**Background**

A systems integrator fits its own survey and inspection instruments to aircraft and sells them to power-line, pipeline and rescue crews in sub-arctic regions. It needs a battery-electric hexacopter, a six-rotor drone of the 1,600 mm class (motor to motor across the centre), that works in deep frost. Crews drive it to the site and rig it outdoors in gloves. The integrator needs 100 a year.

**Goals**

- Carry a 3.3 kg payload.
- Hover for 0.6 h without payload, drawing about 1,900 W.
- Give a full thrust of at least 1.8 times the take-off weight with payload, for gusts.
- If a battery fails in flight, still hover with payload long enough to land.
- Let the crew change batteries without opening the space that holds the electronics.
- Let the crew stop all rotors even if the flight computer has hung.
- Make sure that no mistake in rigging can put a motor where it would turn the wrong way.

**Constraints**

- Mass ready to fly, without payload: 16.7 kg. Take-off mass with payload: under 25 kg.
- Air temperature down to -40 °C, with blown snow and melt water kept off the electronics.
- Landing at 1 m/s with payload, without lasting damage.
- Packed for the road, the body and whatever stays on it fit a box of 850 x 650 x 560 mm inside.
- At least 125 mm of free height for the payload beneath the aircraft when it stands.
- The payload plate has four M4 screws on a 75 mm square. Its plug is a four-pole M12 and takes 44.4 V at 2 A.
- The supply is 44.4 V nominal. The integrator's low-temperature pouch cells must be used: 3.7 V, 15 Ah, 231 x 83 x 4.9 mm, 185 g.

# The design

**Weight, thrust and energy**

I size everything for a take-off mass of 22.7 kg: 19.4 kg ready to fly plus 3.3 kg of payload. That is 223 N, or 37 N per rotor.

44.4 V means twelve cells in series. One string stores 12 x 3.7 x 15 = 666 Wh, and 0.6 h at 1,900 W takes 1,140 Wh. So I need two strings, 1,332 Wh, of which the flight uses 86%. Two separate packs in parallel, instead of one large one, also answer the lost-battery case.

**Propellers as large as the ring allows**

Neighbouring rotor axes stand about 792 mm apart at propeller height. A 29 inch propeller (737 mm) leaves about 55 mm between tips. A 32 inch one (813 mm) would overlap its neighbour. A 26 inch one needs about 12% more hover power, roughly 2,120 W, which takes nearly all the energy in 0.6 h.

The ideal power to hover 19.4 kg on six 737 mm discs is about 1,050 W. The 1,900 W therefore asks for 55% overall efficiency.

The propellers come in two hands, and on one shared bolt circle the wrong one would fit. So the anticlockwise hubs are drilled on 22 mm and the clockwise ones on 25 mm, and the wrong holes miss the threads by 1.5 mm. That takes two kinds of bell. One propeller plate, drilled for both circles, serves both hands.

**Direct drive**

Full thrust is 74 N per rotor at 3,100 rpm and 3.0 N m. Hover with payload needs 3.0 x 37/74 = 1.5 N m. A bought 81 x 16 mm outrunner at 100 rpm/V gives 0.095 N m per ampere, rated at 2.6 N m and 3.8 N m peak. Hover takes 16 A of phase current and full thrust 32 A. A geared motor would be smaller but adds teeth and grease that stiffens in frost.

Full thrust is above the rated torque, so it is for gusts only. The continuous limit is 65 N per rotor, still 1.74 times the weight.

Quick pitching loads the rotor harder than thrust does, with about 5.8 N m of gyroscopic tilt (estimated). Two 6901 bearings 23 mm apart take it as 250 N each, against a static rating near 1.5 kN.

**Arms that plug in**

The box rules out fixed arms. Folding them down fails too: pod and arm reach 555 mm beyond the joint, which sits 369 mm above the ground, so an arm folded down hits the floor. Each arm therefore plugs into a socket and is held by a threaded collar.

At full thrust the joint carries 74 N x 0.492 m = 36 N m. I size it for 70 N m to cover rough handling. The 40 x 38 mm carbon tube has a section modulus of 1,165 mm³, so it sees 60 MPa. Turned 6061 spigots and sockets carry the joint.

A dowel in a keyway holds the arm upright. On the anticlockwise arms and their sockets, both connector inserts are turned half round. An arm of the wrong hand stops 13.5 mm short, where the collar cannot reach the thread.

**A metal frame inside a loose skin**

Each socket passes through two milled blocks 50 mm apart, screwed between two 2 mm decks of laser-cut 7075. At full thrust the outer block takes 74 x 690/50 = 1.0 kN. A skin of thermoformed ASA could not hold that, so it takes no load from the arms.

A carbon laminate shell could carry load and would weigh less, but it means hand lay-up for every one of 100 sets. I choose formed sheet; whether its mass can stand is for the buyer to say.

ASA shrinks more than aluminium. From 20 to -40 °C the skin draws in about 1.2 mm at the arm stubs and 0.7 mm at the upper screws. It slides under silicone sleeves at the stubs, and along screw slots with 1 mm of travel each way. The dome squeezes a sponge wedge sideways, so its seal does not depend on latch pull.

**Pods and controllers**

The speed controller sits in the pod, on an aluminium cover below the motor. In the hull it would heat a closed space, and three phase wires instead of two supply wires would run through every arm joint. The pod halves are injection moulded: 600 of each a year justify the tools, and the walls carry draft for them.

**Legs and cradle**

Two bent hoops of 25 x 2 mm 6061 tube make four feet. Four single legs would each need a joint at the belly that takes the full bending moment. In a hoop the moments from left and right balance through the top run.

I estimate 7 g for a 1 m/s landing on the soft feet: 22.7 x 9.81 x 7/4 = 390 N per foot. At 254 mm from the clamp this is 99 N m on 770 mm³, or 129 MPa. The dowel hole at each clamp lies on the neutral axis.

Without packs and arms the aircraft weighs about 6 kg. Two arms on one side add 2.6 kg, centred 612 mm out, and the common centre moves to 2.6 x 612/8.6 = 185 mm from the middle. The feet stand at 150 mm, so on them alone it would tip. A skid of 25 x 4 mm 7075, bonded under the two feet of each side, reaches out to 250 mm. The pair weighs 0.28 kg.

Packs inside the hull would compete with the arm roots and need the dome off in snow. They ride below instead, in a bent 5052 floor hung from the hoops by milled hangers and end plates. Two rails join the hangers lengthwise. An aluminium keel stiffens the floor and separates the packs. The payload bolts on from below, with screws entering 4 mm at most.

Each pack holds twelve cells and two 22 W heater films, squeezed in foam. Its case and lid are bent sheet, and printed nylon holders wall off the live parts.

**Power, stop and leads**

At the drives' peak each arm draws 37 A, through a 40 A fuse, a 45 A outlet and a 60 A arm connector. All six draw 222 A, or 111 A per pack, through a 150 A fuse and a 160 A plug. The plugs are the hard disconnect.

Six stop transistors conduct only while the arming button is latched in. A switch on the transmitter opens them too, through the receiver. Neither signal passes through the flight computer. The receiver has a small 5 V regulator of its own on the distribution board: fed from the computer, it would go dead with it, since a short there can pull down both regulators that feed the computer.

Supply and signal leads run inside the arm tubes. Pack leads enter the belly through grommets.

**Assembly and service**

Sockets and blocks go between the decks, then the frame goes into the lower shell and the upper shell closes over it. The distribution board and avionics fit, and come out, through the 320 mm lid opening. Legs and cradle follow.

To change a pack, the crew pulls its main plug, undoes two straps, lifts the pack 5 mm over the floor's lip and draws it out level. Packs go in before arms, and arms in opposite pairs. The main plugs are joined last.

**Check against the brief**

- Payload 3.3 kg: met in thrust; the cradle's strength at landing is to be tested.
- Hover 0.6 h at 1,900 W: to be tested, above all for cell capacity in frost. I reckon on 45 A, or about 2,000 W, which takes 1,200 Wh in 0.6 h: 90% of what the packs store. The heater films can add 4 x 22 W x 0.6 h = 53 Wh, which makes 94%. If the cells give less in frost, the mass must come down or the packs must grow.
- Thrust: met, 6 x 74 N x cos 5° = 442 N, 2.0 times the weight against 1.8.
- One battery lost: to be tested. Hover with payload takes 57 A, well inside one pack's fuse, but cell voltage in the cold is unproven. The drives' peak on one pack, 222 A, would overload that fuse, so the pilot must land gently. Once a pack drops out, the flight computer also holds the six drives together below 120 A, or 20 A per arm: 80% of the fuse's rating, as payload and avionics draw on it too.
- Battery change with the hull closed: met, as packs, straps and main plugs all sit outside it.
- Rigging in gloves: not shown. The collars turn by hand, but an M3 set screw with a 1.5 mm key locks each one. A lock that needs no key must replace it before release.
- Stop with the flight computer hung: met, by the button and by the transmitter. Both also work if that computer loses its power, as the receiver has its own regulator. With the rotors turning, only the transmitter is safe: a hand reaching for the button passes under the propellers. A warning beside it is still to be added.
- Motor in a place where it turns the wrong way: met, since an arm of the wrong hand cannot be locked in. Nor can a propeller of the wrong hand be bolted on, since each hand has its own bolt circle.
- Mass ready to fly 16.7 kg: missed, at about 19.4 kg, or 19.6 kg with the thicker skids that landing calls for. This is the price of ASA and aluminium. I ask the buyer: is 19.6 kg acceptable, or should I seek the excess in costlier carbon parts? Whether carbon can save that much is still to be added up.
- Take-off mass under 25 kg: met, 22.7 kg.
- -40 °C: the skin has room to shrink; bonds, seals and cells are to be tested.
- Snow and melt water: to be tested.
- Landing at 1 m/s: to be tested. The hoops should hold up to about 1.7 m/s (129 x 1.7 = 219 MPa, yield 240 MPa), but a landing on two feet loads them harder. A skid bends for good above about 300 N at its end, less than the 390 N reckoned per foot: a stone there can do it, and so can a landing with the nose or tail low. Two ends may then take 780 N each, so the skids must grow to 7 mm, good for 300 x (7/4)² = 920 N, and their bond to the feet must be worked out for it. Through the skid's overhang the near hoop then takes 780 x 400/300 = 1,040 N per foot, or 343 MPa, which is past yield. So the feet must also become softer and taller, to keep such a landing to 4.5 g and the hoop to 220 MPa.
- Transport box: met, about 744 x 555 x 498 mm with the arms off, against 850 x 650 x 560 mm.
- Payload height: met, 139.8 mm under the keel's screw heads, against 125 mm.
- Payload screws and plug: met, four M4 nuts on a 75 mm square and a four-pole M12 socket for 63 V and 4 A.
- 44.4 V from the given cells: met, 12 x 3.7 V.

The model that follows has no carbon parts in place of ASA and aluminium. It still has the collars' set screws, the 4 mm skids and the shorter feet, and no warning at the button. Its release waits for these changes, the tests and the buyer's answer on the mass.

design.py (build123d, millimetres) builds the pieces and their assembly, and ends with product, the parts list, where each made piece names the folder of its shop programs. Its other words: bodies: what moves as one, the first standing still; joins: how the copies of a body hold; joints: a tree, each at 0 in the pose drawn; cables: drawn only; order: each copy with the way it comes from, and how far; show: about six seconds of the product at work; in_place: wound, tied or threaded where it sits; carries: the load of its use; yearly: how many are made in a year; spec: the ratings, loads, sizes and flows of such a product; drives: what moves each axis; tools: tool points with their payload; balances: it walks, flies, swims or balances. Part 1 of 3:

FILE: design.py
"""Cold-weather hexacopter of the 1600 mm class: domed body, six plug-in arms, two leg hoops, two heated packs in a cradle."""
import functools
import math

from build123d import *


# ---- Axes
ARM, DIHEDRAL = 800, 5  # centre to motor along the arm; each rotor stands square to its arm
ARMS = [30 + 60 * k for k in range(6)]
GAPS = [60 * k for k in range(6)]
BLADE_ANGLES = [172, 104, 178, 154, 126, 42]
SPIN = [-1, 1, -1, 1, -1, 1]  # 1 is anticlockwise from above
SLOPE = math.tan(math.radians(DIHEDRAL))

# ---- Holes and screws
CLEAR = {3: 3.4, 4: 4.5}
PITCH = {3: 0.5, 4: 0.7, 5: 0.8}
CLINCH = {3: (4.2, 6.3, 1.5), 4: (5.4, 7.9, 2)}  # hole, body, height
HEADS = {("button", 3): (5.7, 1.65, 2), ("button", 4): (7.6, 2.2, 2.5), ("button", 5): (9.5, 2.75, 3), ("cap", 3): (5.5, 3, 2.5), ("cap", 4): (7, 4, 3)}
DOWEL, DOWEL_SEAT, KEYWAY = 4, 3.98, 4.1
PILOT, POST_D = 2.3, 7  # hole and printed post for a tapping screw
TAP_DEPTH, CORE_DEPTH = 7.5, 9  # blind M4
DOWEL_LENGTH, SET_LENGTH, WASHER_T, INSERT = 6, 5, 0.5, (4, 4)  # short dowel, M3 set screw, M3 washer, M3 heat-set insert

# ---- Frame of two decks and twelve root blocks
DECK_T, DECK_Z = 2, 327
BLOCK_T, BLOCK_W, BLOCK_H, BLOCK_BORE, BLOCK_SCREW = 8, 48, 50, 40, 19
BLOCK_IN, BLOCK_OUT, BLOCK_PIN, ROOT_WINDOW = 110, 160, 12.5, 30  # the dowels for the deck stand on opposite sides, so that a block goes on one way only
BLOCK_Z = DECK_Z + DECK_T + BLOCK_H / 2
BLOCK_DROP = (BLOCK_OUT - BLOCK_IN) / 2 * SLOPE
TOP_DECK_Z = DECK_Z + DECK_T + BLOCK_H
HUB_Z = BLOCK_Z - (BLOCK_IN + BLOCK_OUT) / 2 * SLOPE  # where the six arm axes meet
LOWER_DECK_R, LOWER_DECK_HOLE, UPPER_DECK_R = 150, 92, 175
BELLY_POST_R, RIM_POST_R, PORT_R, DECK_PORT = 135, 166, 100, 24
HATCH_R, HAND_HOLES = 66, [180, 300]  # the board lifts out through the hatch; fingers reach the button's nut
BOARD_T, BOARD_D, BOARD_POST_R, BOARD_POST_H = 2, 128, 57, 16
BOARD_Z = DECK_Z + BOARD_POST_H
OUTLET_R, OUTLET_PITCH, OUTLET_HOLE, OUTLET_NOSE, OUTLET = 48, 10.9, 3.8, 24.5, (21, 10.4)  # XT90
LEAD_X, LEAD_Y, LEAD_HOLE = (-14, -24), 5, 5  # plus and minus of both packs
AUX_R, SENSE_PLUG, STOP_PLUG, PAYLOAD_PLUG = 46, 0, 60, 180  # small plugs between the outlets, by bearing; those of the regulators and the button face them
SUPPLY, SUPPLY_AT = (12, 9, 11), (20, -20)  # the control receiver's own regulator, on the board
TRAY, TRAY_T, DAMPER_AT, DAMPER_H, DAMPER_STUD = (92, 146), 1.5, (38, 66), 12, 5
COMPUTER, COMPUTER_SCREWS = (84, 44, 16), 72
UNIT, UNIT_R, UNIT_SCREWS, UNIT_LUG, UNIT_BEARINGS = (30, 52, 14), 140, 60, 2, [60, 0, 120, 240]  # two radios, two regulators

WALL = 2
BELLY, PARTING, SHOULDER, RIM_TOP, OPENING = 300, 366, 416, 428, 320
HULL = [(140, BELLY), (174, BELLY), (195, BELLY), (191, 370), (187, 411)]  # poles of the side's curve: radius, height
RIM, RIM_RADII = [(186.5, SHOULDER), (176.6, SHOULDER), (175.8, RIM_TOP)], (5.4, 2.5, 5)
STUB_END, STUB_BLEND = 276, 16
STUB = [(150, 66, 314, 398, 366), (170, 54, 314, 397, 366), (190, 43, 315, 395, 366), (210, 35, 319, 393, 366), (230, 29.5, 327, 392, 366),
        (250, 26.6, 336, 391.2, 365.5), (270, 26, 339.7, 391.9, 365.8), (290, 26, 341.5, 393.7, 367.6), (310, 26, 343.2, 395.4, 369.3)]  # x, half width, bottom, top, widest line
# The halves lap in non-setting sealant and come apart. At -50 C the skin draws in 1.4 at a stub and 0.8 at a screw: it slides under sleeves and along slots
SEAM_X, SEAM_Z, SEAM_T, SEAM_GLUE, SEAM_HALF, SEAM_EYE = 178, (359, 372), 1.5, 0.1, 95, 24
SLEEVE, SLEEVE_X, SHELL_SLOT = (51.6, 54, 13), -40, 2
LEG_WINDOW, LEG_SEAL, LEG_SEAL_Z = (32, 20, 3.5), 3, (301, 326)
BELLY_HOLE, BELLY_GROMMET = 28, 28.4  # a main socket passes the grommet's hole
BREATHER_X, BREATHER_HOLE, PAYLOAD_X, PAYLOAD_TAIL = 70, 10, -70, 14  # vent and payload socket in the belly
BUTTON_BEARING, BUTTON_Z, BUTTON_HOLE = 300, 356, 16
# The dome stands on the shoulder and squeezes a sponge wedge sideways, by over a quarter, against the upstand: the seal needs no pull from the latches
GASKET_IN, GASKET_OUT = [(352.9, 2.5), (352.2, 7.5)], [(362.4, 2.5), (362.4, 5), (356, 7.5)]
PEG_AT, PEG_D, PEG_DROP, PEG_NOTCH, KEY_PAD = (162.5, 13.5), 6, 8, 6.6, 2  # one peg and one notch set the compass's heading
DOME_RIM, DOME_TOP = SHOULDER + 0.8, 476  # the formed shoulder stands up to 0.6 high where the stubs blend in
DOME = [(182.5, 408), (181.5, 438), (184, 464), (76, DOME_TOP), (30, DOME_TOP)]  # poles
TONGUE_BEARING, TONGUE_RISE, TONGUE_EDGE = 45, 2.5, 3
TONGUE, TONGUE_CORNER, TONGUE_DRAFT = {440: [(24, 38), (166, 31)], 480: [(47, 14), (143, 9)]}, 6, 30  # a tongue's corners at two heights
CAP, CAP_ROOM, CAP_SEAL = [(50, 0), (66, 7), (66, 15), (52, 21)], [(45, 0), (62, 7.5), (62, 14), (50, 19)], 1
CAP_Z = DOME_TOP + 0.8 * CAP_SEAL
CAP_POSTS = [(20, 60), (17, 180), (20, 300)]  # radius, bearing: the odd post clocks the cap and the receiver
CAP_CABLE_Z, CAP_PORT, DOME_PORT_R, DOME_PORT = 11, 5, 48, 6
LATCHES, LATCH_Z, KEEPER_Z, LATCH_PITCH, KEEPER_PITCH = [0, 180], 397, 434, 10, 8
LATCH_PLATE, KEEPER_BED = (20, 10, 3), 0.2  # each keeper lies on a film of sealant

# ---- Arm root. Turned outlines are (diameter, place along the axis), from the socket's mouth
JOINT = 308
THREAD, THREAD_PITCH, THREAD_LENGTH, RELIEF = 48, 1.5, 10, (45.5, 3)
SOCKET_SHANK = [(38.9, -206), (39.9, -204), (39.9, -75), (44.5, -72.5), (44.5, -44), (47.4, -42.5), (47.4, -31), (52, -31)]
SOCKET_NOSE = [(52, -13.5), (51, -13), (THREAD, -13), (THREAD, -1.2), (45.6, 0)]
SOCKET_BORE, SOCKET_SEAT = 37, [(37, -70), (40, -70), (40, -1), (41.2, 0)]
SOCKET_PINS = [r / math.cos(math.radians(DIHEDRAL)) - JOINT for r in (BLOCK_IN, BLOCK_OUT)]  # a dowel places and clocks each block
KEY_X, KEY_FLARE = -38, (3, 8)  # the key holds the arm upright over the last 21; the hood meets at 13.5 and the contacts at 8
SPIGOT_NOSE = [(38.35, -62), (39.95, -61.2), (39.95, 0), (45, 0)]
SPIGOT_TAIL = [(45, 4), (43, 4), (43, 21.5), (42, 22), (37.8, 22), (37.8, 81.2), (36.2, 82)]
SPIGOT_BORE, SEAL_GROOVE = 35, (37.7, -14, 2)  # groove for O-ring 37 x 1.5
SPIGOT_SEAT = [(37.2, -62), (36.4, -61.6), (36.4, -38), (SPIGOT_BORE, -38)]
# Each connector insert lies on a shoulder and is clocked by a set screw. On anticlockwise arms and their sockets both lie half a turn round:
# an arm of the wrong hand stops on its hood 13.5 short, where its collar cannot catch.
PLUG_LENGTH, HOOD, HOOD_PLAY, PIN_LENGTH, FACE_GAP, INSERT_PLAY = 23, (28, 10, 14), 0.2, 8.5, 0.5, 0.2  # hood: diameter, flat, depth
CONTACTS = [(6, -5, 4), (-6, -5, 4), (2.5, 5, 1.2), (-2.5, 5, 1.2)]  # y, z, pin: two for power, two for the signal pair
PLUG_SCREW, RECEPTACLE_SCREW, INSERT_ROLL = (-42.5, 19.8), (-66.3, 22.2), -45  # place along the axis, radius of the screw's top
COLLAR_OUT = [(54, -12.5), (56, -11.5), (56, 4.5), (53, 6)]
COLLAR_LIP, COLLAR_LIP_X, COLLAR_RELIEF = 43.4, 4, (48.6, 4)
COLLAR_LOCK_X = 2  # a set screw bears on the spigot's flange from below
TUBE_D, TUBE_WALL, TUBE_FROM, TUBE_LENGTH = 40, 1, 22, 414  # carbon, with the mandrel's true bore
TUBE_PIN, SPRING_PIN, SPRING_PIN_ROOM = 16, 3, 3.4  # a spring pin goes right through each bonded plug; glue fills its room in the tube

# ---- Pod, about the motor's axis at the height of the arm
MOUNT_PLUG = [(36.2, -96), (37.8, -95.2), (37.8, -56), (TUBE_D, -56)]
BUNG_SEAT, BUNG_X, BUNG_T = 34, -90, 3  # the bung keeps melt water out of the arm
ARM_LEAD, SIGNAL_LEAD = 4.5, 2.5
BUNG_HOLES = [(6, -5, ARM_LEAD), (-6, -5, ARM_LEAD), (0, -5, SIGNAL_LEAD)]  # y, z, lead
MOUNT_BORE = [(35, -96), (BUNG_SEAT, -95.5), (BUNG_SEAT, BUNG_X), (33, BUNG_X), (33, -50)]
MOUNT_SHOULDER, MOUNT_END, PLATFORM, MOUNT_HOLE = -46, 56, (4, 10), 21
MOUNT_WINDOW = (-55, 20, 5.5)  # cable way: start, width, corner
POD = {1: [(62.5, 0), (62.2, 13), (61, 25), (57.5, 30), (50, 30)], -1: [(58.5, -25), (60.5, -20), (61.9, -13), (62.3, -7), (62.5, 0)]}
POD_MOUTH, POD_HATCH, DRAFT, PIN_DRAFT, ROOT_FILLET = 93, 89, 1, 0.6, 0.6
NECK_BORE, NECK_BLEND, FLOOR_FILLET = TUBE_D + 0.3, 2, WALL / 2
TOWERS, TOWER_R, TOWER_TOP, TOWER_D, TOWER_WELL, BOSS_D = [60, 145, 215, 300], 51, 14, 10.6, 7.4, 6
NECK = [(-84, 21.6, 21.6, 21.6), (-75, 22.4, 21.9, 22), (-66, 25.5, 22.5, 23), (-57, 31.5, 23.2, 24.5), (-48, 36, 23.4, 25)]  # x, half width, below, above
NECK_ROOM = [(-73, 19, 19, 19), (-66, 23.3, 19.4, 21), (-57, 29.2, 19.4, 22.5), (-48, 33.8, 19.4, 23)]
COVER_D, COVER_T, COVER_Z, COVER_SCREW_R = 112, 1.5, -23, 52
POD_FLOOR = COVER_Z + COVER_T
ESC, ESC_X, ESC_SCREWS, ESC_SOCKET = (66, 34, 15), 7, 50, 3

# ---- Motor, from its base
MOTOR_CIRCLE, PROP_CIRCLE, PROP_PILOT = 32, {1: 22, -1: 25}, 10  # motor base 4 x M4; propeller seat 4 x M3, on a circle of its own for each hand
BEARING, BEARING_Z = (12, 24, 6), (0, 23)  # 6901, shielded, C3, with grease for -50 C
CARRIER_OUT = [(53, 0), (54, 0.5), (54, 7), (49.9, 7), (49.9, 22.5), (48.9, 23), (30, 23), (30, 28.5), (29, 29)]
BEARING_SEAT = 23.99  # M7
CARRIER_BORE = [(24.6, 0), (BEARING_SEAT, 0.3), (BEARING_SEAT, 6), (21.5, 6), (21.5, 23), (BEARING_SEAT, 23), (BEARING_SEAT, 28.7), (24.6, 29)]
CARRIER_VENT, CARRIER_VENT_R, CARRIER_POCKET = 8, 19.5, (30.4, 44, 11)  # a ring pocket within the stator's bore: inside, outside, floor
STATOR, STATOR_Z, SLOTS, POLES, AIR_GAP = (50, 81, 16), 7, 36, 42, 0.5
STATOR_KEY, STATOR_KEY_SEAT, STATOR_KEYWAY = (2, 6), (1.98, 4.5), (2.1, 1.7)  # a dowel in the carrier clocks the stator and takes its torque: across and deep
STATOR_KEY_BEARING, STATOR_KEY_Z = 30, 9  # under a tooth, and below the carrier's pocket
RING, RING_Z, RING_LIP = (86, 89, 22), 5, 84.4  # the magnets stand on the lip
BELL_SKIRT = [(85.1, 24), (85.9, 24.4), (85.9, 27), (89, 27)]
BELL_CROWN = [(89, 35), (87, 36), (32, 36), (32, 39.6), (31.2, 40)]
BELL_HUB, BELL_HUB_Z = 32, 30
BELL_ROOM, BELL_ROOF, BELL_SEAT = 83, 34, [(12, 38.5), (16.4, 38.5), (16.4, 40)]
VENT_R, VENT_W, VENT_ARC, VENT_Z = 42.5, 10, 24, 31
SHAFT = [(11, -4), (12, -3.5), (12, BELL_HUB_Z), (12.05, BELL_HUB_Z + 0.5), (12.05, 38.5), (16, 38.5)]  # ground; the journal is j5, the seat in the bell 12 x6
SHAFT_HEAD, SHAFT_BORE, CENTRE_HOLE = [(16, 39.6), (9.95, 39.6), (9.95, 47.5), (8.95, 48)], (6, 33), 6
SHIM, CLIP_GROOVE = (12.1, 18, 1), (9, -2.15, 1.15)  # DIN 988 shims, chosen in steps of 0.1 to set the end play; DIN 6799 clip
PROP_Z, PROP_HUB, PROP_PLATE = 40, (36, 7), (32, 2)
BLADE = [(11, 26, 0, 6, 0), (32, 30, 4, 6, 0), (58, 43, 16, 5.5, -2), (88, 62, 22, 5, -5), (125, 69, 18, 4.5, -4.5), (170, 65, 13.5, 4, -2),
         (220, 56, 10.5, 3.3, 0), (270, 45, 8.5, 2.6, 1), (315, 33, 7, 2, 2), (348, 22, 6.3, 1.5, 2.5), (368, 11, 6, 1, 3)]  # radius, chord, angle, thickness, height

# ---- Legs and cradle
HOOP_X, HOOP_Z, HOOP_D, HOOP_WALL, HOOP_R, HOOP_HALF = 150, 286, 25, 2, 240, 116
HOOP_PIN, HOOP_PIN_SEAT, HOOP_PIN_ROOM = (5, 32), 4.98, 0.2  # through the tube's neutral axis, bedded in both halves of the clamp
FOOT, FOOT_SOLE = (32, 46), 26  # soft buffers: with the hoops they take a landing at 1.7 m/s
SKID = (500, 25, 4)  # under both feet of a side: with no pack in, two arms on one side would tip the aircraft over its feet
RAIL_Y, RAIL_Z, RAIL_D, RAIL_WALL, RAIL_HALF, RAIL_BORE = 102, 251, 20, 1, 174, 20.1
CLAMP_HALF, CLAMP_SCREW, CLAMP_GAP = 26, 21, 0.5
BRACKET_W, BRACKET_STEM, BRACKET_EAR, BRACKET_SCREW, BRACKET_SEAT, BRACKET_POCKET = 16, 14, 11, 7, 26, 8
HANGER_W, HANGER_EAR, HANGER_BOSS, HANGER_FACE, HANGER_LOW, HANGER_TAB, HANGER_END, HANGER_SET = 26, -13, 8, 12, -52, 4, -72, -3.5
PLATE_X, PLATE_T = HOOP_X + HANGER_FACE, 2
FLOOR_Z, FLOOR_T, FLOOR_HALF, FLOOR_LIP, SIDE_LIP, FLOOR_CORNER, PAD_T = 142, 1.5, 102.5, 20, 8.5, 3.5, 3
FLOOR_WINDOW, FLOOR_WINDOW_X, PAD, PAD_WINDOW, PAD_WINDOW_X = (86, 68, 10), 91, (296, 88, 6), (128, 72, 8), 70
EDGE_BREAK = 0.25  # brushed onto the cut edges of the floor and of each pack's case and lid
KEEL, KEEL_SCREWS = (300, 8, 10), (-140, -60, 60, 140)  # stiffens the floor and stops both packs
PAYLOAD_SQUARE = 75  # the payload bolts on from below: 4 x M4, 4 deep at most
GUIDE, GUIDE_Z, GUIDE_NOSE, GUIDE_WALL = (7, 16), 146, (16, 1.5), 2.5  # depth and height; length and tip of the lead-in
GUIDE_BOND, GUIDE_NUT_PLAY = 0.6, 1.5  # an elastic bond of neutral silicone, on primer, lets each Pack guide shrink along its flange in the cold
PLATE = [(99, FLOOR_Z), (115, 240), (115, 267), (89, 267), (89, 236), (60, 236), (60, 226)]
PLATE_SCREWS = [(RAIL_Y, 220), (88, 155)]
CHEVRON_Z, CHEVRON_HALF, CHEVRON_W, CHEVRONS = 188, 19, 8, [(19, 33), (62, 77)]
STRAP_X, STRAP_W, STRAP_T = 96, 20, 1.2
ANTENNA_D, ANTENNA_L, ANTENNAS = 16, 120, [(1, 42, 55), (-1, 38, 14)]  # side, angle on the hoop, tie from the root
HOOP_TIES = [(1, 14), (-1, 12)]  # side, angle on the hoop: each holds an antenna's lead
LEG_WRAPS = [(HOOP_X, 65), (-HOOP_X, 82)]  # hoop, angle on its near bend
PLUG_AT, PLUG = (10, -90, 282), (27, 14, 22)
SADDLE_X, SADDLE_SCREWS, SADDLE_T = PLUG_AT[0] + 6 - PLUG[0], 24, 2  # holds the main socket
MAIN_LEAD, MAIN_PITCH, DATA_LEAD, COAX = 6.5, 7.5, 3, 2.8
POWER_HOLES = [(4, -MAIN_PITCH / 2, MAIN_LEAD), (4, MAIN_PITCH / 2, MAIN_LEAD), (-3, 0, DATA_LEAD)]  # in a belly grommet: toward the centre, across, lead
COAX_HOLES = [(-7.5, -4, COAX), (-7.5, 4, COAX)]

# ---- Packs: two alike
PACK, PACK_T, PACK_LIP, PACK_PLAY, LID_CORNER = (306, 96, 76.5), 1, 14, 0.1, 2.5
PACK_Y, PACK_Z = (KEEL[1] + PACK[1]) / 2, FLOOR_Z + FLOOR_T + PAD_T
PACK_SLOTS, PACK_SLOT_W, PACK_SLOT_Z, LID_SLOT = (-64, -32, 32, 64), 7, ((6, 15), (27, 71)), 16  # the upper slots run on over the lid's edge
PACK_PORT, PACK_PORT_X, PACK_PORT_Z, PORT_SCREWS, PORT_FLANGE = (22, 10), 138, 29, 32, 2
PORT_LEADS = [(1.5, MAIN_LEAD), (1.5 - MAIN_PITCH, MAIN_LEAD), (7.5, DATA_LEAD)]  # height in the gland: plus, minus, data
PACK_SCREW_Z = 68.5
CASE_HALF, CASE_H, LID_HALF, ROOM_HALF = PACK[0] / 2 - PACK_T - 0.2, PACK[2] - 2 * PACK_T, PACK[1] / 2 + PACK_PLAY + PACK_T, PACK[1] / 2 - PACK_T
CELL, CELL_TAB, FILM_T, FILMS = (231, 83, 4.9), (22, 18, 0.4), 0.3, (3, 9)  # tab: width, place, thickness; cells under each heater film
STACK_HALF, LINER_T = 118, 0.5  # the stack lies between the two holders, squeezed in closed-cell foam
FOAM, SIDE_FOAM, END_FOAM, FOAM_CORNER = (2 * STACK_HALF, 2 * ROOM_HALF, 8), (2 * STACK_HALF, 55, 6), (82, 58, 6), 2
STACK_Z = (PACK[2] - LINER_T - 12 * CELL[2] - len(FILMS) * FILM_T) / 2
HOLDER_WALL, HOLDER_HALF, HOLDER_TOP, HOLDER_WINDOW, HOLDER_BOSS, HOLDER_RIB = 1.6, ROOM_HALF - PACK_PLAY, PACK[2] - PACK_T - LINER_T, 66, 8, (5, 60)
GLAND_DEPTH = PACK_T + PACK_PLAY + HOLDER_WALL
MONITOR, MONITOR_X, MONITOR_Z, MONITOR_SCREW, MONITOR_LUG, TERMINAL_Y = (4, 88, 69), 124, 3, (145, 30, 12), (8, 2), -25
BALANCE_Y, BALANCE_Z, BALANCE_DEPTH = 43.5, 65.5, 12  # the balance lead lies above the side foam
FUSE, FUSE_BODY, FUSE_SCREWS, FUSE_X, FUSE_Z = (41, 12, 0.8), (16, 8), 30, 136, 52  # MIDI bolt-down size, on two posts of the monitor

UP = (Align.CENTER, Align.CENTER, Align.MIN)
DOWN = (Align.CENTER, Align.CENTER, Align.MAX)
FLIP, ALONG_X, ALONG_Y = Rot(180, 0, 0), Rot(0, 90, 0), Rot(-90, 0, 0)


# ================================================================ helpers
def polar(r, angle):
    return r * math.cos(math.radians(angle)), r * math.sin(math.radians(angle))


def four(x, y):
    return [(x, y), (-x, y), (-x, -y), (x, -y)]


def bolt_circle(d):
    return [polar(d / 2, 45 + 90 * k) for k in range(4)]


def section(outside, inside=None, axis="Z"):
    """The half section of a turned piece, from its outer and inner outlines."""
    inside = inside or [(0, outside[0][1]), (0, outside[-1][1])]
    points = [(d / 2, s) if axis == "Z" else (s, d / 2) for d, s in [*outside, *inside[::-1]]]
    with BuildSketch(Plane.XZ) as sketch:
        with BuildLine():
            Polyline(points, close=True)
        make_face()
    return sketch.sketch


def groove(root, start, width, axis="Z", top=200):
    return section([(top, start), (top, start + width)], [(root, start), (root, start + width)], axis)


def hole(d, depth):
    Cylinder(d / 2, depth, align=DOWN, mode=Mode.SUBTRACT)


def blind_thread(d):
    hole(d, TAP_DEPTH)
    hole(d - PITCH[d], CORE_DEPTH)


def inset(wire, wall):
    """A smooth open outline in the XY plane, moved one wall to its left."""
    edges, start = [], None
    for edge in wire.order_edges():
        steps = {GeomType.LINE: 1, GeomType.CIRCLE: 2}.get(edge.geom_type, 24)
        points = [edge @ (k / steps) + (edge % (k / steps)).rotate(Axis.Z, 90) * wall for k in range(steps + 1)]
        points[0], start = points[0] if start is None else start, points[-1]
        edges.append(Edge.make_line(*points) if steps == 1 else Edge.make_three_point_arc(*points) if steps == 2 else Edge.make_spline(points, [edge % 0, edge % 1]))
    return Wire(edges) if wall else wire


def lathe_face(wire):
    """The area between an open outline (radius, height) and the axis."""
    a, b = wire @ 0, wire @ 1
    corners = [b, *[Vector(0, p.Y) for p in (b, a) if p.X > 0.001], a]
    return Plane.XZ * Face(Wire([*wire.edges(), *(Edge.make_line(p, q) for p, q in zip(corners, corners[1:]))]))


def on_skin(curve, z, bearing=0):
    """A seat on a turned skin at height z: its z points out of the skin, its x up the slope."""
    u = min((k / 2000 for k in range(2001)), key=lambda u: abs((curve @ u).Y - z))
    p, t = curve @ u, curve % u
    return Rot(0, 0, bearing) * Location(Plane((p.X, 0, p.Y), (t.X, 0, t.Y), (t.Y, 0, -t.X)))


def arm_at(bearing, along=0):
    return Pos(0, 0, HUB_Z) * Rot(0, 0, bearing) * Rot(0, -DIHEDRAL, 0) * Pos(along, 0, 0)


def point(place, x=0, y=0, z=0):
    return [round(v, 3) for v in (place * Pos(x, y, z)).position]


def way(place, x=0, y=0, z=0):
    return [round(v, 6) for v in (place * Pos(x, y, z)).position - place.position]


# ================================================================ skin
@functools.cache
def hull_side():
    return Edge.make_bezier(*HULL)


@functools.cache
def dome_side():
    return Edge.make_bezier(*DOME)


@functools.cache
def seats():
    """The seats of the button, the latch and its keeper."""
    return on_skin(hull_side(), BUTTON_Z, BUTTON_BEARING), on_skin(hull_side(), LATCH_Z), on_skin(dome_side(), KEEPER_Z)


def egg(x, half, low, high, mid):
    """A section across X that is widest at the height mid."""
    turns = [math.radians(270 + 22.5 * k) for k in range(16)]
    points = [Vector(x, half * math.cos(t), mid + (high - mid if math.sin(t) > 0 else mid - low) * math.sin(t)) for t in turns]
    return Face(Wire([Edge.make_spline(points, periodic=True, parameters=list(range(17)))]))


def stub_sections(wall):
    sections = []
    for k, row in enumerate(STUB):
        a, b = STUB[max(k - 1, 0)], STUB[min(k + 1, len(STUB) - 1)]
        half, low, high = (wall * math.hypot(1, (b[i] - a[i]) / (b[0] - a[0])) for i in (1, 2, 3))
        sections.append(egg(row[0], row[1] - half, row[2] + low, row[3] - high, row[4]))
    return sections


@functools.cache
def body_form(wall=0):
    """The body with its six flared stubs; with a wall, the room inside it."""
    with BuildLine() as outline:
        Line((0, BELLY), HULL[0])
        add(hull_side())
        FilletPolyline(HULL[-1], *RIM, (0, RIM_TOP), radius=RIM_RADII)
    with BuildPart() as stub:
        loft(stub_sections(wall))
    with BuildPart() as body:
        revolve(lathe_face(inset(outline.wire(), wall)), Axis.Z)
        with PolarLocations(0, 6, ARMS[0]):
            add(stub.part)
        roots = [e for e in body.edges() if e.bounding_box().size.Z > 60 and e.bounding_box().size.length > 90 and math.hypot(e.center().X, e.center().Y) < 200 and abs(e.center().Y) > 1]
        fillet(roots, STUB_BLEND + wall)
    return body.part


@functools.cache
def shell_half(side):
    with BuildPart() as shell:
        add(body_form())
        add(body_form(WALL), mode=Mode.SUBTRACT)
        with Locations([arm_at(a, STUB_END + 30) for a in ARMS]):
            Box(60, 80, 80, mode=Mode.SUBTRACT)
        split(bisect_by=Plane.XY.offset(PARTING), keep=Keep.TOP if side > 0 else Keep.BOTTOM)
    return shell.part


def shell_slots(radius):
    with BuildSketch() as sketch:
        with PolarLocations(radius, 6):
            SlotCenterToCenter(SHELL_SLOT, CLEAR[3])
    return sketch.sketch


def peg_notch():
    with BuildSketch() as sketch:
        with Locations(Rot(0, 0, LATCHES[1]) * Pos(PEG_AT)):
            SlotCenterPoint((-PEG_D / 2, 0), (0, 0), PEG_NOTCH)
    return sketch.sketch


def make_upper_shell():
    with BuildPart() as shell:
        add(shell_half(1))
        with BuildSketch(Plane.XY.offset(RIM_TOP + 1)):
            Circle(OPENING / 2)
            add([peg_notch(), shell_slots(RIM_POST_R)])
        extrude(amount=-6, mode=Mode.SUBTRACT)
        with Locations([Rot(0, 0, a) * seats()[1] * Pos(x * LATCH_PITCH / 2, 0, 1) for a in LATCHES for x in (1, -1)]):
            hole(CLEAR[3], 6)
    return shell.part


def saddle_screws():
    return [(end * (SADDLE_X + s * SADDLE_SCREWS / 2), end * PLUG_AT[1]) for end in (1, -1) for s in (1, -1)]


def make_lower_shell():
    with BuildPart() as shell:
        add(shell_half(-1))
        with BuildSketch(Plane.XY.offset(BELLY - 1)):
            with Locations(four(HOOP_X, RAIL_Y)):
                RectangleRounded(*LEG_WINDOW)
            with PolarLocations(PORT_R, 2):
                Circle(BELLY_HOLE / 2)
            with Locations((BREATHER_X, 0)):
                Circle(BREATHER_HOLE / 2)
            with Locations((PAYLOAD_X, 0)):
                Circle(BUTTON_HOLE / 2)
            with Locations(saddle_screws()):
                Circle(CLEAR[3] / 2)
            add(shell_slots(BELLY_POST_R))
        extrude(amount=40, mode=Mode.SUBTRACT)
        with Locations(seats()[0] * Pos(0, 0, 1)):
            hole(BUTTON_HOLE, 6)
    return shell.part


def seam_band():
    """The outline of a seam strip, drawn out through the skin with draft."""
    with BuildPart() as band:
        with BuildSketch(Plane.YZ.offset(SEAM_X)):
            with Locations((0, sum(SEAM_Z) / 2)):
                Rectangle(2 * SEAM_HALF, SEAM_Z[1] - SEAM_Z[0])
        extrude(amount=STUB_END - SEAM_X, taper=-DRAFT)
        with Locations(Pos(STUB_END, 0, BUTTON_Z) * ALONG_X):
            Cylinder(SEAM_EYE / 2, STUB_END - SEAM_X, align=DOWN)
            hole(BUTTON_HOLE + 0.8, STUB_END - SEAM_X)
    return band.part


def make_seam_strip():
    """Bonded inside the lower shell from stub to stub, it stands into the upper one as a lap. The eye of one backs the button."""
    with BuildPart() as strip:
        add(seam_band())
        add(body_form(WALL + SEAM_GLUE), mode=Mode.INTERSECT)
        add(body_form(WALL + SEAM_GLUE + SEAM_T), mode=Mode.SUBTRACT)
    return strip.part


def cap_screws():
    return [polar(*post) for post in CAP_POSTS]


def dome_height(r):
    return min((dome_side() @ (k / 400) for k in range(401)), key=lambda p: abs(p.X - r)).Y


@functools.cache
def dome_form(wall=0):
    """The dome with its four raised tongues; with a wall, the room inside it."""
    crown = Wire([dome_side(), Edge.make_line(DOME[-1], (0, DOME_TOP))])
    with BuildPart() as tongue:
        for z, corners in TONGUE.items():
            with BuildSketch(Plane.XY.offset(z)) as plan:
                Polygon(*[(r, -half) for r, half in corners], *corners[::-1], align=None)
                fillet(plan.vertices(), TONGUE_CORNER)
                if wall:
                    offset(amount=-wall / math.cos(math.radians(TONGUE_DRAFT)))
        loft(ruled=True)
        revolve(Pos(0, 0, TONGUE_RISE) * Rot(0, 0, 180) * lathe_face(inset(crown, wall)), Axis.Z, mode=Mode.INTERSECT)
        fillet(tongue.faces().filter_by(GeomType.REVOLUTION)[0].edges(), TONGUE_EDGE - wall)
    with BuildPart() as dome:
        revolve(lathe_face(inset(crown, wall)), Axis.Z)
        with PolarLocations(0, 4, TONGUE_BEARING):
            add(tongue.part)
    return dome.part


def make_dome():
    with BuildPart() as dome:
        add(dome_form())
        add(dome_form(WALL), mode=Mode.SUBTRACT)
        with Locations((0, 0, DOME_TOP + 1)):
            with Locations(cap_screws()):
                hole(CLEAR[3], 6)
            with Locations((DOME_PORT_R, 0)):
                hole(DOME_PORT, 8)
        with Locations([Rot(0, 0, a) * seats()[2] * Pos(0, y * KEEPER_PITCH / 2, 1) for a in LATCHES for y in (1, -1)]):
            hole(CLEAR[3], 6)
        split(bisect_by=Plane.XY.offset(DOME_RIM))
    return dome.part


def make_lid_key():
    """Screwed in behind the rear keeper. Away from its notch the peg holds the dome up, and the latches cannot hook."""
    (x, y), seat, foot = PEG_AT, seats()[2], RIM_TOP + 1.5
    with BuildPart() as key:
        with Locations(seat * Pos(0, KEEPER_PITCH, -WALL - KEY_PAD)):
            Box(7, KEEPER_PITCH + y + PEG_D / 2, 2 * KEY_PAD, align=(Align.CENTER, Align.MAX, Align.MIN))
        with BuildSketch(Plane.XZ.offset(-y)):
            Polygon((x - PEG_D / 2, foot), (DOME[0][0], foot), (DOME[0][0], KEEPER_Z + 2), (x - PEG_D / 2, KEEPER_Z + 2), align=None)
        extrude(amount=PEG_D / 2, both=True)
        with Locations((x, y, RIM_TOP - PEG_DROP)):
            Cone(PEG_D / 2 - 1, PEG_D / 2, 2, align=UP)
        with Locations((x, y, foot)):
            Cylinder(PEG_D / 2, foot - RIM_TOP + PEG_DROP - 2, align=DOWN)
        add(dome_form(WALL), mode=Mode.INTERSECT)
        with Locations([seat * Pos(0, s * KEEPER_PITCH / 2, 0) for s in (1, -1)]):
            hole(CLEAR[3], 6)
    return key.part


def make_cap():
    with BuildPart() as cap:
        revolve(section(CAP), Axis.Z)
        fillet(cap.edges().filter_by(GeomType.CIRCLE).sort_by(Axis.Z)[1:], 3)
        revolve(section(CAP_ROOM), Axis.Z, mode=Mode.SUBTRACT)
        with Locations(cap_screws()):
            Cylinder(POST_D / 2, CAP_ROOM[-1][1] + 0.5, align=UP)
            Cylinder(PILOT / 2, 10, align=UP, mode=Mode.SUBTRACT)
        with Locations(Pos(35, 0, CAP_CABLE_Z) * Rot(0, 90, 0)):
            hole(CAP_PORT, 8)
    return cap.part


def make_cap_gasket():
    with BuildPart() as gasket:
        Cylinder(CAP[0][0] / 2, CAP_SEAL, align=UP)
        with Locations(cap_screws()):
            Cylinder(CLEAR[3] / 2, CAP_SEAL, align=UP, mode=Mode.SUBTRACT)
    return gasket.part


def make_latch_plate():
    with BuildPart() as plate:
        with BuildSketch():
            RectangleRounded(*LATCH_PLATE[:2], 2)
            with GridLocations(LATCH_PITCH, 0, 2, 1):
                Circle(1.5, mode=Mode.SUBTRACT)
        extrude(amount=LATCH_PLATE[2])
    return plate.part


# ================================================================ frame
def block_screws():
    return [tuple(point(Rot(0, 0, a), r, y * BLOCK_SCREW)[:2]) for a in ARMS for r in (BLOCK_IN, BLOCK_OUT) for y in (1, -1)]


def bracket_screws():
    return [(x + s * BRACKET_SCREW, y) for x, y in four(HOOP_X, RAIL_Y) for s in (1, -1)]


def unit_screws():
    return [tuple(point(Rot(0, 0, a), UNIT_R, y * UNIT_SCREWS / 2)[:2]) for a in UNIT_BEARINGS for y in (1, -1)]


def make_lower_deck():
    with BuildPart() as deck:
        with BuildSketch() as sketch:
            Circle(LOWER_DECK_R)
            with PolarLocations(BLOCK_OUT - 20, 6, ARMS[0]):
                Rectangle(60, BLOCK_W + 8)
            with Locations(four(HOOP_X - 25, RAIL_Y - 6)):  # ears for the leg brackets, run well into the disc
                Rectangle(2 * BRACKET_STEM + 51, BRACKET_W + 13)
            fillet(sketch.vertices(), 2)
            with PolarLocations(PORT_R - 8, 6):
                RectangleRounded(56, 50, 12, mode=Mode.SUBTRACT)
            Circle(LOWER_DECK_HOLE / 2, mode=Mode.SUBTRACT)
            with PolarLocations((BLOCK_IN + BLOCK_OUT) / 2, 6, ARMS[0]):
                Circle(ROOT_WINDOW / 2, mode=Mode.SUBTRACT)
            with PolarLocations(0, 6, ARMS[0]):  # a hole and a slot take the two dowels of each root
                with Locations((BLOCK_IN, BLOCK_PIN)):
                    Circle(KEYWAY / 2, mode=Mode.SUBTRACT)
                with Locations((BLOCK_OUT, -BLOCK_PIN)):
                    SlotCenterToCenter(0.6, KEYWAY, rotation=-math.degrees(math.atan2(2 * BLOCK_PIN, BLOCK_OUT - BLOCK_IN)), mode=Mode.SUBTRACT)
            with Locations(block_screws()):
                Circle(CLEAR[4] / 2, mode=Mode.SUBTRACT)
            with Locations(bracket_screws()):
                Circle(CLINCH[4][0] / 2, mode=Mode.SUBTRACT)
            with PolarLocations(BOARD_POST_R, 6):
                Circle(CLINCH[3][0] / 2, mode=Mode.SUBTRACT)
            with PolarLocations(BELLY_POST_R, 6):
                Circle(CLEAR[3] / 2, mode=Mode.SUBTRACT)
        extrude(amount=DECK_T)
    return deck.part


def make_upper_deck():
    with BuildSketch() as hatch:
        Circle(HATCH_R)
        with PolarLocations(76, 6, ARMS[0]):
            RectangleRounded(46, 44, 12)
        fillet([v for v in hatch.vertices() if abs(math.hypot(v.X, v.Y) - HATCH_R) < 0.01 and abs(v.Y) > 1], 4)
    with BuildPart() as deck:
        with BuildSketch():
            Circle(UPPER_DECK_R)
            add(hatch.sketch, mode=Mode.SUBTRACT)
            with PolarLocations((BLOCK_IN + BLOCK_OUT) / 2, 6, ARMS[0]):
                Circle(ROOT_WINDOW / 2, mode=Mode.SUBTRACT)
            with PolarLocations(PORT_R, 6):
                Circle(DECK_PORT / 2, mode=Mode.SUBTRACT)
            with Locations([Rot(0, 0, a) * Pos(UNIT_R, 0) for a in HAND_HOLES]):
                RectangleRounded(34, 60, 12, mode=Mode.SUBTRACT)
            with Locations(block_screws()):
                Circle(CLEAR[4] / 2, mode=Mode.SUBTRACT)
            with Locations([*unit_screws(), *four(*DAMPER_AT)]):
                Circle(CLINCH[3][0] / 2, mode=Mode.SUBTRACT)
            with PolarLocations(RIM_POST_R, 6):
                Circle(CLEAR[3] / 2, mode=Mode.SUBTRACT)
        extrude(amount=DECK_T)
    return deck.part


def make_root_block():
    """The inner block as drawn; turned over, it is the outer one."""
    with BuildPart() as block:
        Box(BLOCK_T, BLOCK_W, BLOCK_H)
        with Locations(Pos(0, 0, -BLOCK_DROP) * Rot(0, 90 - DIHEDRAL, 0)):
            Cylinder(BLOCK_BORE / 2, 3 * BLOCK_T, mode=Mode.SUBTRACT)
        with Locations([Rot(turn, 0, 0) * Pos(0, y * BLOCK_SCREW, BLOCK_H / 2) for turn in (0, 180) for y in (1, -1)]):
            blind_thread(4)
        with Locations([Rot(turn, 0, 0) * Pos(0, -BLOCK_PIN, BLOCK_H / 2) for turn in (0, 180)]):
            hole(DOWEL_SEAT, DOWEL_LENGTH - DECK_T)
            hole(DOWEL - 0.2, DOWEL_LENGTH - DECK_T + 0.7)
        with Locations(Pos(0, BLOCK_W / 2, -BLOCK_DROP) * ALONG_Y):
            hole(DOWEL_SEAT, 12)
    return block.part


def make_distribution_board():
    with BuildPart() as board:
        with BuildSketch():
            Circle(BOARD_D / 2)
            with PolarLocations(BOARD_POST_R, 6):
                Circle(1.6, mode=Mode.SUBTRACT)
            with Locations([(x, s * LEAD_Y) for x in LEAD_X for s in (1, -1)]):
                Circle(LEAD_HOLE / 2, mode=Mode.SUBTRACT)
            with PolarLocations(OUTLET_R, 6, ARMS[0]), GridLocations(0, OUTLET_PITCH, 1, 2):
                Circle(OUTLET_HOLE / 2, mode=Mode.SUBTRACT)
        extrude(amount=BOARD_T)
    return board.part


def make_computer_tray():
    with BuildPart() as tray:
        with BuildSketch():
            RectangleRounded(*TRAY, 8)
            with GridLocations(0, 44, 1, 3):
                RectangleRounded(60, 32, 8, mode=Mode.SUBTRACT)
            with Locations([*four(*DAMPER_AT), (COMPUTER_SCREWS / 2, 0), (-COMPUTER_SCREWS / 2, 0)]):
                Circle(CLEAR[3] / 2, mode=Mode.SUBTRACT)
        extrude(amount=TRAY_T)
    return tray.part


# ================================================================ arm
def insert_screw(x, radius):
    """The seat of the set screw that clocks a connector insert. It is set once, with its tip loose in the insert, and clamps nothing."""
    return Rot(INSERT_ROLL, 0, 0) * Pos(x, 0, radius)


def cross_hole(x, d):
    with Locations(Pos(x, 0, 0) * ALONG_Y):
        Cylinder(d / 2, 2 * TUBE_D, mode=Mode.SUBTRACT)


def make_socket():
    with BuildPart() as socket:
        revolve(section(SOCKET_SHANK + SOCKET_NOSE, [(SOCKET_BORE, SOCKET_SHANK[0][1]), *SOCKET_SEAT], "X"), Axis.X)
        revolve(groove(RELIEF[0], -THREAD_LENGTH - RELIEF[1], RELIEF[1], "X"), Axis.X, mode=Mode.SUBTRACT)
        with Locations([Pos(x, 30, 0) * ALONG_Y for x in SOCKET_PINS]):
            hole(KEYWAY, 20)
        with Locations((KEY_X, 0, 30)):
            hole(DOWEL_SEAT, 20)
        with Locations(insert_screw(RECEPTACLE_SCREW[0], 30)):
            hole(3, 20)
    return socket.part


def make_spigot():
    nose, (flare, mouth) = SPIGOT_NOSE[0][1], KEY_FLARE
    with BuildPart() as spigot:
        revolve(section(SPIGOT_NOSE + SPIGOT_TAIL, [*SPIGOT_SEAT, (SPIGOT_BORE, SPIGOT_TAIL[-1][1])], "X"), Axis.X)
        revolve(groove(*SEAL_GROOVE, "X"), Axis.X, mode=Mode.SUBTRACT)
        with BuildSketch(Plane.XY.offset(10)):  # keyway with a flared mouth
            SlotCenterPoint((nose, 0), (KEY_X + 1, 0), KEYWAY)
            Polygon((nose, mouth / 2), (nose, -mouth / 2), (nose + flare, -KEYWAY / 2), (nose + flare, KEYWAY / 2), align=None)
        extrude(amount=20, mode=Mode.SUBTRACT)
        with Locations(insert_screw(PLUG_SCREW[0], 30)):
            hole(3, 20)
        cross_hole(TUBE_FROM + TUBE_PIN, SPRING_PIN)
    return spigot.part


def make_collar():
    """Knurled, thread M48 x 1.5."""
    start, end, (relief, width) = COLLAR_OUT[0][1], COLLAR_OUT[-1][1], COLLAR_RELIEF
    bore = [(THREAD + 1, start), (THREAD, start + 0.5), (THREAD, COLLAR_LIP_X - width), (relief, COLLAR_LIP_X - width), (relief, COLLAR_LIP_X), (COLLAR_LIP, COLLAR_LIP_X), (COLLAR_LIP, end)]
    with BuildPart() as collar:
        revolve(section(COLLAR_OUT, bore, "X"), Axis.X)
        with Locations(Pos(COLLAR_LOCK_X, 0, -30) * Rot(180, 0, 0)):
            hole(3, 10)
    return collar.part


def make_arm_tube():
    with BuildPart() as tube:
        with BuildSketch(Plane.YZ):
            Circle(TUBE_D / 2)
            Circle(TUBE_D / 2 - TUBE_WALL, mode=Mode.SUBTRACT)
        extrude(amount=TUBE_LENGTH)
        for x in (TUBE_PIN, TUBE_LENGTH - TUBE_PIN):
            cross_hole(x, SPRING_PIN_ROOM)
    return tube.part


def make_motor_mount():
    start, width, corner = MOUNT_WINDOW
    with BuildPart() as mount:
        revolve(section([*MOUNT_PLUG, (TUBE_D, MOUNT_END - 1), (TUBE_D - 2, MOUNT_END)], [*MOUNT_BORE, (0, MOUNT_BORE[-1][1]), (0, MOUNT_END)], "X"), Axis.X)
        with Locations((MOUNT_SHOULDER, 0, PLATFORM[1])):
            Box(120, 50, 20, align=(Align.MIN, Align.CENTER, Align.MIN), mode=Mode.SUBTRACT)
        with BuildSketch(Plane.XY.offset(PLATFORM[0])):
            with Locations((MOUNT_SHOULDER + 60, 0)):
                Rectangle(120, 50)
            with Locations((start + 20, 0)):
                RectangleRounded(40, width, corner)
        extrude(amount=-30, mode=Mode.SUBTRACT)
        with Locations((0, 0, PLATFORM[1])):
            hole(MOUNT_HOLE, 10)
            with Locations(bolt_circle(MOTOR_CIRCLE)):
                hole(CLEAR[4], 10)
            with Locations((COVER_SCREW_R, 0)):
                hole(3, 10)
        cross_hole(MOUNT_PLUG[-1][1] - TUBE_PIN, SPRING_PIN)
    return mount.part


def make_arm_bung():
    with BuildPart() as bung:
        with BuildSketch():
            Circle(BUNG_SEAT / 2 - 0.05)
            for y, z, lead in BUNG_HOLES:
                with Locations((y, z)):
                    Circle(lead / 2 + 0.05, mode=Mode.SUBTRACT)
        extrude(amount=BUNG_T)
    return bung.part


def pod_side(side):
    curve = Edge.make_bezier(*POD[side])
    return Wire([curve, Edge.make_line(POD[1][-1], (0, POD[1][-1][1]))] if side > 0 else [curve])


def neck(rows):
    with BuildPart() as body:
        loft([egg(x, half, -below, above, 0) for x, half, below, above in rows])
    return body.part


def pod_form(side):
    """The outside of the pod's top (1) or base (-1), with half the neck round the arm."""
    with BuildPart() as form:
        revolve(lathe_face(pod_side(side)), Axis.Z)
        add(neck(NECK))
        split(bisect_by=Plane.XY, keep=Keep.TOP if side > 0 else Keep.BOTTOM)
        drum, flare = (form.faces().filter_by(kind).edges() for kind in (GeomType.REVOLUTION, GeomType.BSPLINE))
        fillet([e for e in drum if e in flare], NECK_BLEND)
        split(bisect_by=Plane((NECK[0][0] + 0.1, 0, 0), z_dir=(1, 0, -side * math.tan(math.radians(DRAFT)))))
    return form.part


def pod_shell(side):
    with BuildPart() as room:
        revolve(lathe_face(inset(pod_side(side), WALL)), Axis.Z)
        if side < 0:
            split(bisect_by=Plane.XY.offset(POD_FLOOR + WALL))
            fillet(room.edges().sort_by(Axis.Z)[0], FLOOR_FILLET)
        add(neck(NECK_ROOM))
    with BuildPart() as shell:
        add(pod_form(side))
        add(room.part, mode=Mode.SUBTRACT)
        with Locations(Pos(MOUNT_SHOULDER + 0.5, 0, 0) * Rot(0, 90, 0)):
            hole(NECK_BORE, 50)
    return shell.part


def drafted(points, d, start, end, draft=DRAFT):
    """Round posts that narrow from the height start to the height end."""
    with BuildPart() as posts:
        with BuildSketch(Plane.XY.offset(start)), Locations(points):
            Circle(d / 2)
        extrude(amount=end - start, taper=draft)
    return posts.part


TOWERS_AT = [polar(TOWER_R, a) for a in TOWERS]
COVER_SCREWS = [polar(COVER_SCREW_R, 120 * k) for k in range(3)]  # the first is long, and goes on into the motor mount


def make_pod_top():
    roof = POD[1][-1][1]
    with BuildPart() as top:
        add(pod_shell(1))
        Cylinder(POD_MOUTH / 2, 80, mode=Mode.SUBTRACT)
        add(drafted(TOWERS_AT, BOSS_D + 0.4, roof - 1.2, TOWER_TOP))
        add(drafted(TOWERS_AT, PILOT + 0.1, TOWER_TOP, roof - WALL - 0.5, PIN_DRAFT), mode=Mode.SUBTRACT)
    return top.part


def pod_wells():
    """What is sunk into the base from below: the cover's seat, the wells of four screws and the holes of three."""
    with BuildPart() as wells:
        add(drafted([(0, 0)], COVER_D + 1, POD[-1][0][1] - 1, POD_FLOOR))
        add(drafted(TOWERS_AT, TOWER_WELL, POD_FLOOR, TOWER_TOP - WALL))
        add(drafted(TOWERS_AT, 3.3, TOWER_TOP - WALL, TOWER_TOP))
        add(drafted(COVER_SCREWS[:1], 3.8, POD_FLOOR, PLATFORM[0], PIN_DRAFT))
        add(drafted(COVER_SCREWS[1:], PILOT + 0.1, POD_FLOOR, POD_FLOOR + 9, PIN_DRAFT))
    return wells.part


def make_pod_base():
    with BuildPart() as base:
        add(pod_shell(-1))
        Cylinder(POD_HATCH / 2, 80, mode=Mode.SUBTRACT)
        add(drafted(TOWERS_AT, TOWER_D, POD_FLOOR, TOWER_TOP))
        add(drafted(COVER_SCREWS[:1], BOSS_D + 1.6, POD_FLOOR, PLATFORM[0]))
        add(drafted(COVER_SCREWS[1:], BOSS_D + 0.4, POD_FLOOR, POD_FLOOR + 9))
        fillet([e for e in base.edges().filter_by(GeomType.CIRCLE).filter_by_position(Axis.Z, POD_FLOOR + WALL - 0.01, POD_FLOOR + WALL + 0.01) if e.radius < TOWER_D], ROOT_FILLET)
        add(pod_wells(), mode=Mode.SUBTRACT)
    return base.part


def make_pod_cover():
    """Closes the pod from below and cools the speed controller."""
    with BuildPart() as cover:
        with BuildSketch():
            Circle(COVER_D / 2)
            with Locations([*COVER_SCREWS, (ESC_X + ESC_SCREWS / 2, 0), (ESC_X - ESC_SCREWS / 2, 0)]):
                Circle(CLEAR[3] / 2, mode=Mode.SUBTRACT)
            with GridLocations(0, 9, 1, 2), Locations((0, 30), (0, -30)):
                SlotOverall(50, 4, mode=Mode.SUBTRACT)
        extrude(amount=COVER_T)
    return cover.part


# ================================================================ motor and propeller
def stator_key_seat():
    return Rot(0, 0, STATOR_KEY_BEARING) * Pos(CARRIER_OUT[3][0] / 2, 0, STATOR_KEY_Z) * ALONG_X


def make_stator_carrier():
    with BuildPart() as carrier:
        revolve(section(CARRIER_OUT, CARRIER_BORE), Axis.Z)
        revolve(groove(CARRIER_POCKET[0], CARRIER_POCKET[2], 20, top=CARRIER_POCKET[1]), Axis.Z, mode=Mode.SUBTRACT)
        with PolarLocations(CARRIER_VENT_R, 4):
            Cylinder(CARRIER_VENT / 2, 80, mode=Mode.SUBTRACT)
        with Locations([Pos(p) * Rot(180, 0, 0) for p in bolt_circle(MOTOR_CIRCLE)]):
            blind_thread(4)
        with Locations(stator_key_seat()):
            hole(*STATOR_KEY_SEAT)
    return carrier.part

def make_stator():
    bore, outer, stack = STATOR
    with BuildPart() as stator:
        with BuildSketch():
            Circle(outer / 2)
            with PolarLocations(outer / 2 - 5, SLOTS, 180 / SLOTS):
                Rectangle(14, 1.4, mode=Mode.SUBTRACT)
            Circle(bore / 2, mode=Mode.SUBTRACT)
            with PolarLocations(bore / 2, 1, STATOR_KEY_BEARING):
                Rectangle(2 * STATOR_KEYWAY[1], STATOR_KEYWAY[0], mode=Mode.SUBTRACT)
        extrude(amount=stack)
        with BuildSketch(Plane.XY.offset(-3)):  # coil heads
            with PolarLocations(33.5, SLOTS):
                Rectangle(9, 3.4)
        extrude(amount=stack + 6)
    return stator.part


def make_magnet_ring():
    inner = STATOR[1] / 2 + AIR_GAP
    with BuildPart() as magnets:
        with BuildSketch():
            Circle(RING[0] / 2 - 0.05)
            Circle(inner, mode=Mode.SUBTRACT)
            with PolarLocations(inner, POLES):
                Rectangle(2.6, 1, mode=Mode.SUBTRACT)
        extrude(amount=STATOR[2])
        chamfer(magnets.edges().filter_by(GeomType.CIRCLE).group_by(SortBy.RADIUS)[-1], 0.4)
    return magnets.part


def make_rotor_ring():
    bore, outer, height = RING
    with BuildPart() as ring:
        revolve(section([(outer, 0), (outer, height)], [(RING_LIP, 0), (RING_LIP, STATOR_Z - RING_Z), (bore, STATOR_Z - RING_Z), (bore, height - 0.4), (bore + 0.8, height)]), Axis.Z)
    return ring.part


def make_bell(hand):
    room = [(BELL_ROOM, BELL_SKIRT[0][1]), (BELL_ROOM, BELL_ROOF), (BELL_HUB, BELL_ROOF), (BELL_HUB, BELL_HUB_Z), (BELL_SEAT[0][0], BELL_HUB_Z)]
    with BuildPart() as bell:
        revolve(section(BELL_SKIRT + BELL_CROWN, room + BELL_SEAT), Axis.Z)
        with BuildSketch(Plane.XY.offset(VENT_Z)):
            with PolarLocations(0, 6):
                SlotArc(Edge.make_circle(VENT_R, start_angle=-VENT_ARC / 2, end_angle=VENT_ARC / 2), VENT_W)
        extrude(amount=10, mode=Mode.SUBTRACT)
        with Locations([(*p, PROP_Z) for p in bolt_circle(PROP_CIRCLE[hand])]):
            hole(3, TAP_DEPTH)
            hole(3 - PITCH[3], PROP_Z - BELL_HUB_Z)
    return bell.part


def make_bell_ccw():
    return make_bell(1)


def make_bell_cw():
    return make_bell(-1)


def make_shaft():
    with BuildPart() as shaft:
        revolve(section(SHAFT + SHAFT_HEAD), Axis.Z)
        revolve(groove(*CLIP_GROOVE), Axis.Z, mode=Mode.SUBTRACT)
        with Locations((0, 0, SHAFT[0][1])):
            Cone(CENTRE_HOLE * math.tan(math.radians(30)), 0, CENTRE_HOLE, align=UP, mode=Mode.SUBTRACT)
            Cylinder(SHAFT_BORE[0] / 2, SHAFT_BORE[1], align=UP, mode=Mode.SUBTRACT)
    return shaft.part


def aerofoil(radius, chord, angle, thick, height, hand):
    """A blade section; the leading edge is high and faces the way of turning."""
    camber = 0.002 * angle * chord
    place = Pos(radius, 0, PROP_HUB[1] / 2 + height) * Rot(hand * angle, 0, 0)
    faces = [[(0, 0), (0.04, 0.6 * side * thick + 0.3 * camber), (0.45, 0.72 * side * thick + 2 * camber), (1, 0)] for side in (1, -1)]
    return Face(Wire([Edge.make_bezier(*[(place * Pos(0, hand * chord * (0.46 - u), h)).position for u, h in poles]) for poles in faces]))


def make_propeller(hand=1):
    with BuildPart() as blade:
        loft([aerofoil(*row, hand) for row in BLADE])
    with BuildPart() as propeller:
        Cylinder(PROP_HUB[0] / 2, PROP_HUB[1], align=UP)
        with PolarLocations(0, 2):
            add(blade.part)
        with Locations((0, 0, PROP_HUB[1] + 1)):
            hole(PROP_PILOT, 10)
            with Locations(bolt_circle(PROP_CIRCLE[hand])):
                hole(3.2, 10)
    return propeller.part


def make_propeller_plate():
    with BuildPart() as plate:
        with BuildSketch():
            Circle(PROP_PLATE[0] / 2)
            Circle(PROP_PILOT / 2 + 0.2, mode=Mode.SUBTRACT)
            with Locations(bolt_circle(PROP_CIRCLE[1])):
                Circle(CLEAR[3] / 2, mode=Mode.SUBTRACT)
            with PolarLocations(PROP_CIRCLE[-1] / 2, 4):  # one plate serves both hands; on a clockwise propeller it lies turned by 45 degrees
                Circle(CLEAR[3] / 2, mode=Mode.SUBTRACT)
        extrude(amount=PROP_PLATE[1])
    return plate.part


# ================================================================ legs and cradle
def make_leg_hoop():
    """Its origin is the middle of the top run."""
    foot, drop = HOOP_HALF + HOOP_R, SKID[2] + FOOT_SOLE - HOOP_Z
    with BuildPart() as hoop:
        with BuildLine(Plane.YZ) as path:
            FilletPolyline((-foot, drop), (-foot, 0), (foot, 0), (foot, drop), radius=HOOP_R)
        with BuildSketch(Plane((0, -foot, drop))):
            Circle(HOOP_D / 2)
            Circle(HOOP_D / 2 - HOOP_WALL, mode=Mode.SUBTRACT)
        sweep(path=path.wire())
        with Locations([Pos(0, y * RAIL_Y, 0) * ALONG_X for y in (1, -1)]):
            Cylinder(HOOP_PIN_SEAT / 2, 2 * HOOP_D, mode=Mode.SUBTRACT)
    return hoop.part


def make_skid():
    with BuildPart() as skid:
        with BuildSketch():
            SlotOverall(*SKID[:2])
        extrude(amount=SKID[2])
    return skid.part


def dowel_bed(side):
    """A little deeper than the hoop's dowel, so that the clamp closes on the tube."""
    d, length = HOOP_PIN
    with BuildPart() as bed:
        with BuildSketch(Plane.XY.offset(side * HOOP_PIN_ROOM)):
            SlotCenterToCenter(length - 1, d)
            split(bisect_by=Plane.XZ)
        revolve(axis=Axis((0, 0, side * HOOP_PIN_ROOM), (1, 0, 0)))
    return bed.part


def bracket_outline():
    top = DECK_Z - HOOP_Z
    half = [(CLAMP_HALF, CLAMP_GAP), (CLAMP_HALF, BRACKET_EAR), (BRACKET_STEM, BRACKET_EAR), (BRACKET_STEM, top)]
    with BuildSketch() as sketch:
        Polygon(*half, *[(-x, z) for x, z in half[::-1]], align=None)
        fillet([v for v in sketch.vertices() if abs(v.Y - BRACKET_EAR) < 0.01], 3.5)
        Circle(HOOP_D / 2, mode=Mode.SUBTRACT)
    return sketch.sketch


def make_leg_bracket():
    with BuildPart() as bracket:
        extrude(Plane.XZ * bracket_outline(), BRACKET_W / 2, both=True)
        with GridLocations(2 * BRACKET_SCREW, 0, 2, 1):
            Cylinder(BRACKET_POCKET / 2, BRACKET_SEAT, align=UP, mode=Mode.SUBTRACT)
            Cylinder(CLEAR[4] / 2, 60, align=UP, mode=Mode.SUBTRACT)
        with GridLocations(2 * CLAMP_SCREW, 0, 2, 1):
            Cylinder(2, 20, align=UP, mode=Mode.SUBTRACT)
        add(dowel_bed(1), mode=Mode.SUBTRACT)
    return bracket.part


def hanger_outline():
    boss, tab = HANGER_BOSS, HANGER_FACE - HANGER_TAB
    corners = [(-CLAMP_HALF, -CLAMP_GAP), (-CLAMP_HALF, HANGER_EAR), (-boss, HANGER_EAR), (-boss, HANGER_LOW), (tab, HANGER_LOW), (tab, HANGER_END),
               (HANGER_FACE, HANGER_END), (HANGER_FACE, HANGER_EAR), (CLAMP_HALF, HANGER_EAR), (CLAMP_HALF, -CLAMP_GAP)]
    with BuildSketch() as sketch:
        Polygon(*corners, align=None)
        fillet([v for v in sketch.vertices() if (round(v.X, 2), round(v.Y, 2)) in (corners[2], corners[4], corners[7])], 5.5)
        Circle(HOOP_D / 2, mode=Mode.SUBTRACT)
    return sketch.sketch


def make_rail_hanger():
    """The lower half of the leg clamp; it carries a rail and an end plate."""
    with BuildPart() as hanger:
        extrude(Plane.XZ * hanger_outline(), HANGER_W / 2, both=True)
        with GridLocations(2 * CLAMP_SCREW, 0, 2, 1):
            hole(CLEAR[4], 20)
        add(dowel_bed(-1), mode=Mode.SUBTRACT)
        with Locations(Pos(20, 0, RAIL_Z - HOOP_Z) * Rot(0, 90, 0)):
            hole(RAIL_BORE, 40)
        with Locations(Pos(20, 0, PLATE_SCREWS[0][1] - HOOP_Z) * Rot(0, 90, 0)):
            hole(3, 40)
        with Locations((HANGER_SET, 0, RAIL_Z - HOOP_Z)):
            hole(4, 20)
    return hanger.part


def make_rail():
    with BuildPart() as rail:
        with BuildSketch(Plane.YZ):
            Circle(RAIL_D / 2)
            Circle(RAIL_D / 2 - RAIL_WALL, mode=Mode.SUBTRACT)
        extrude(amount=RAIL_HALF, both=True)
    return rail.part
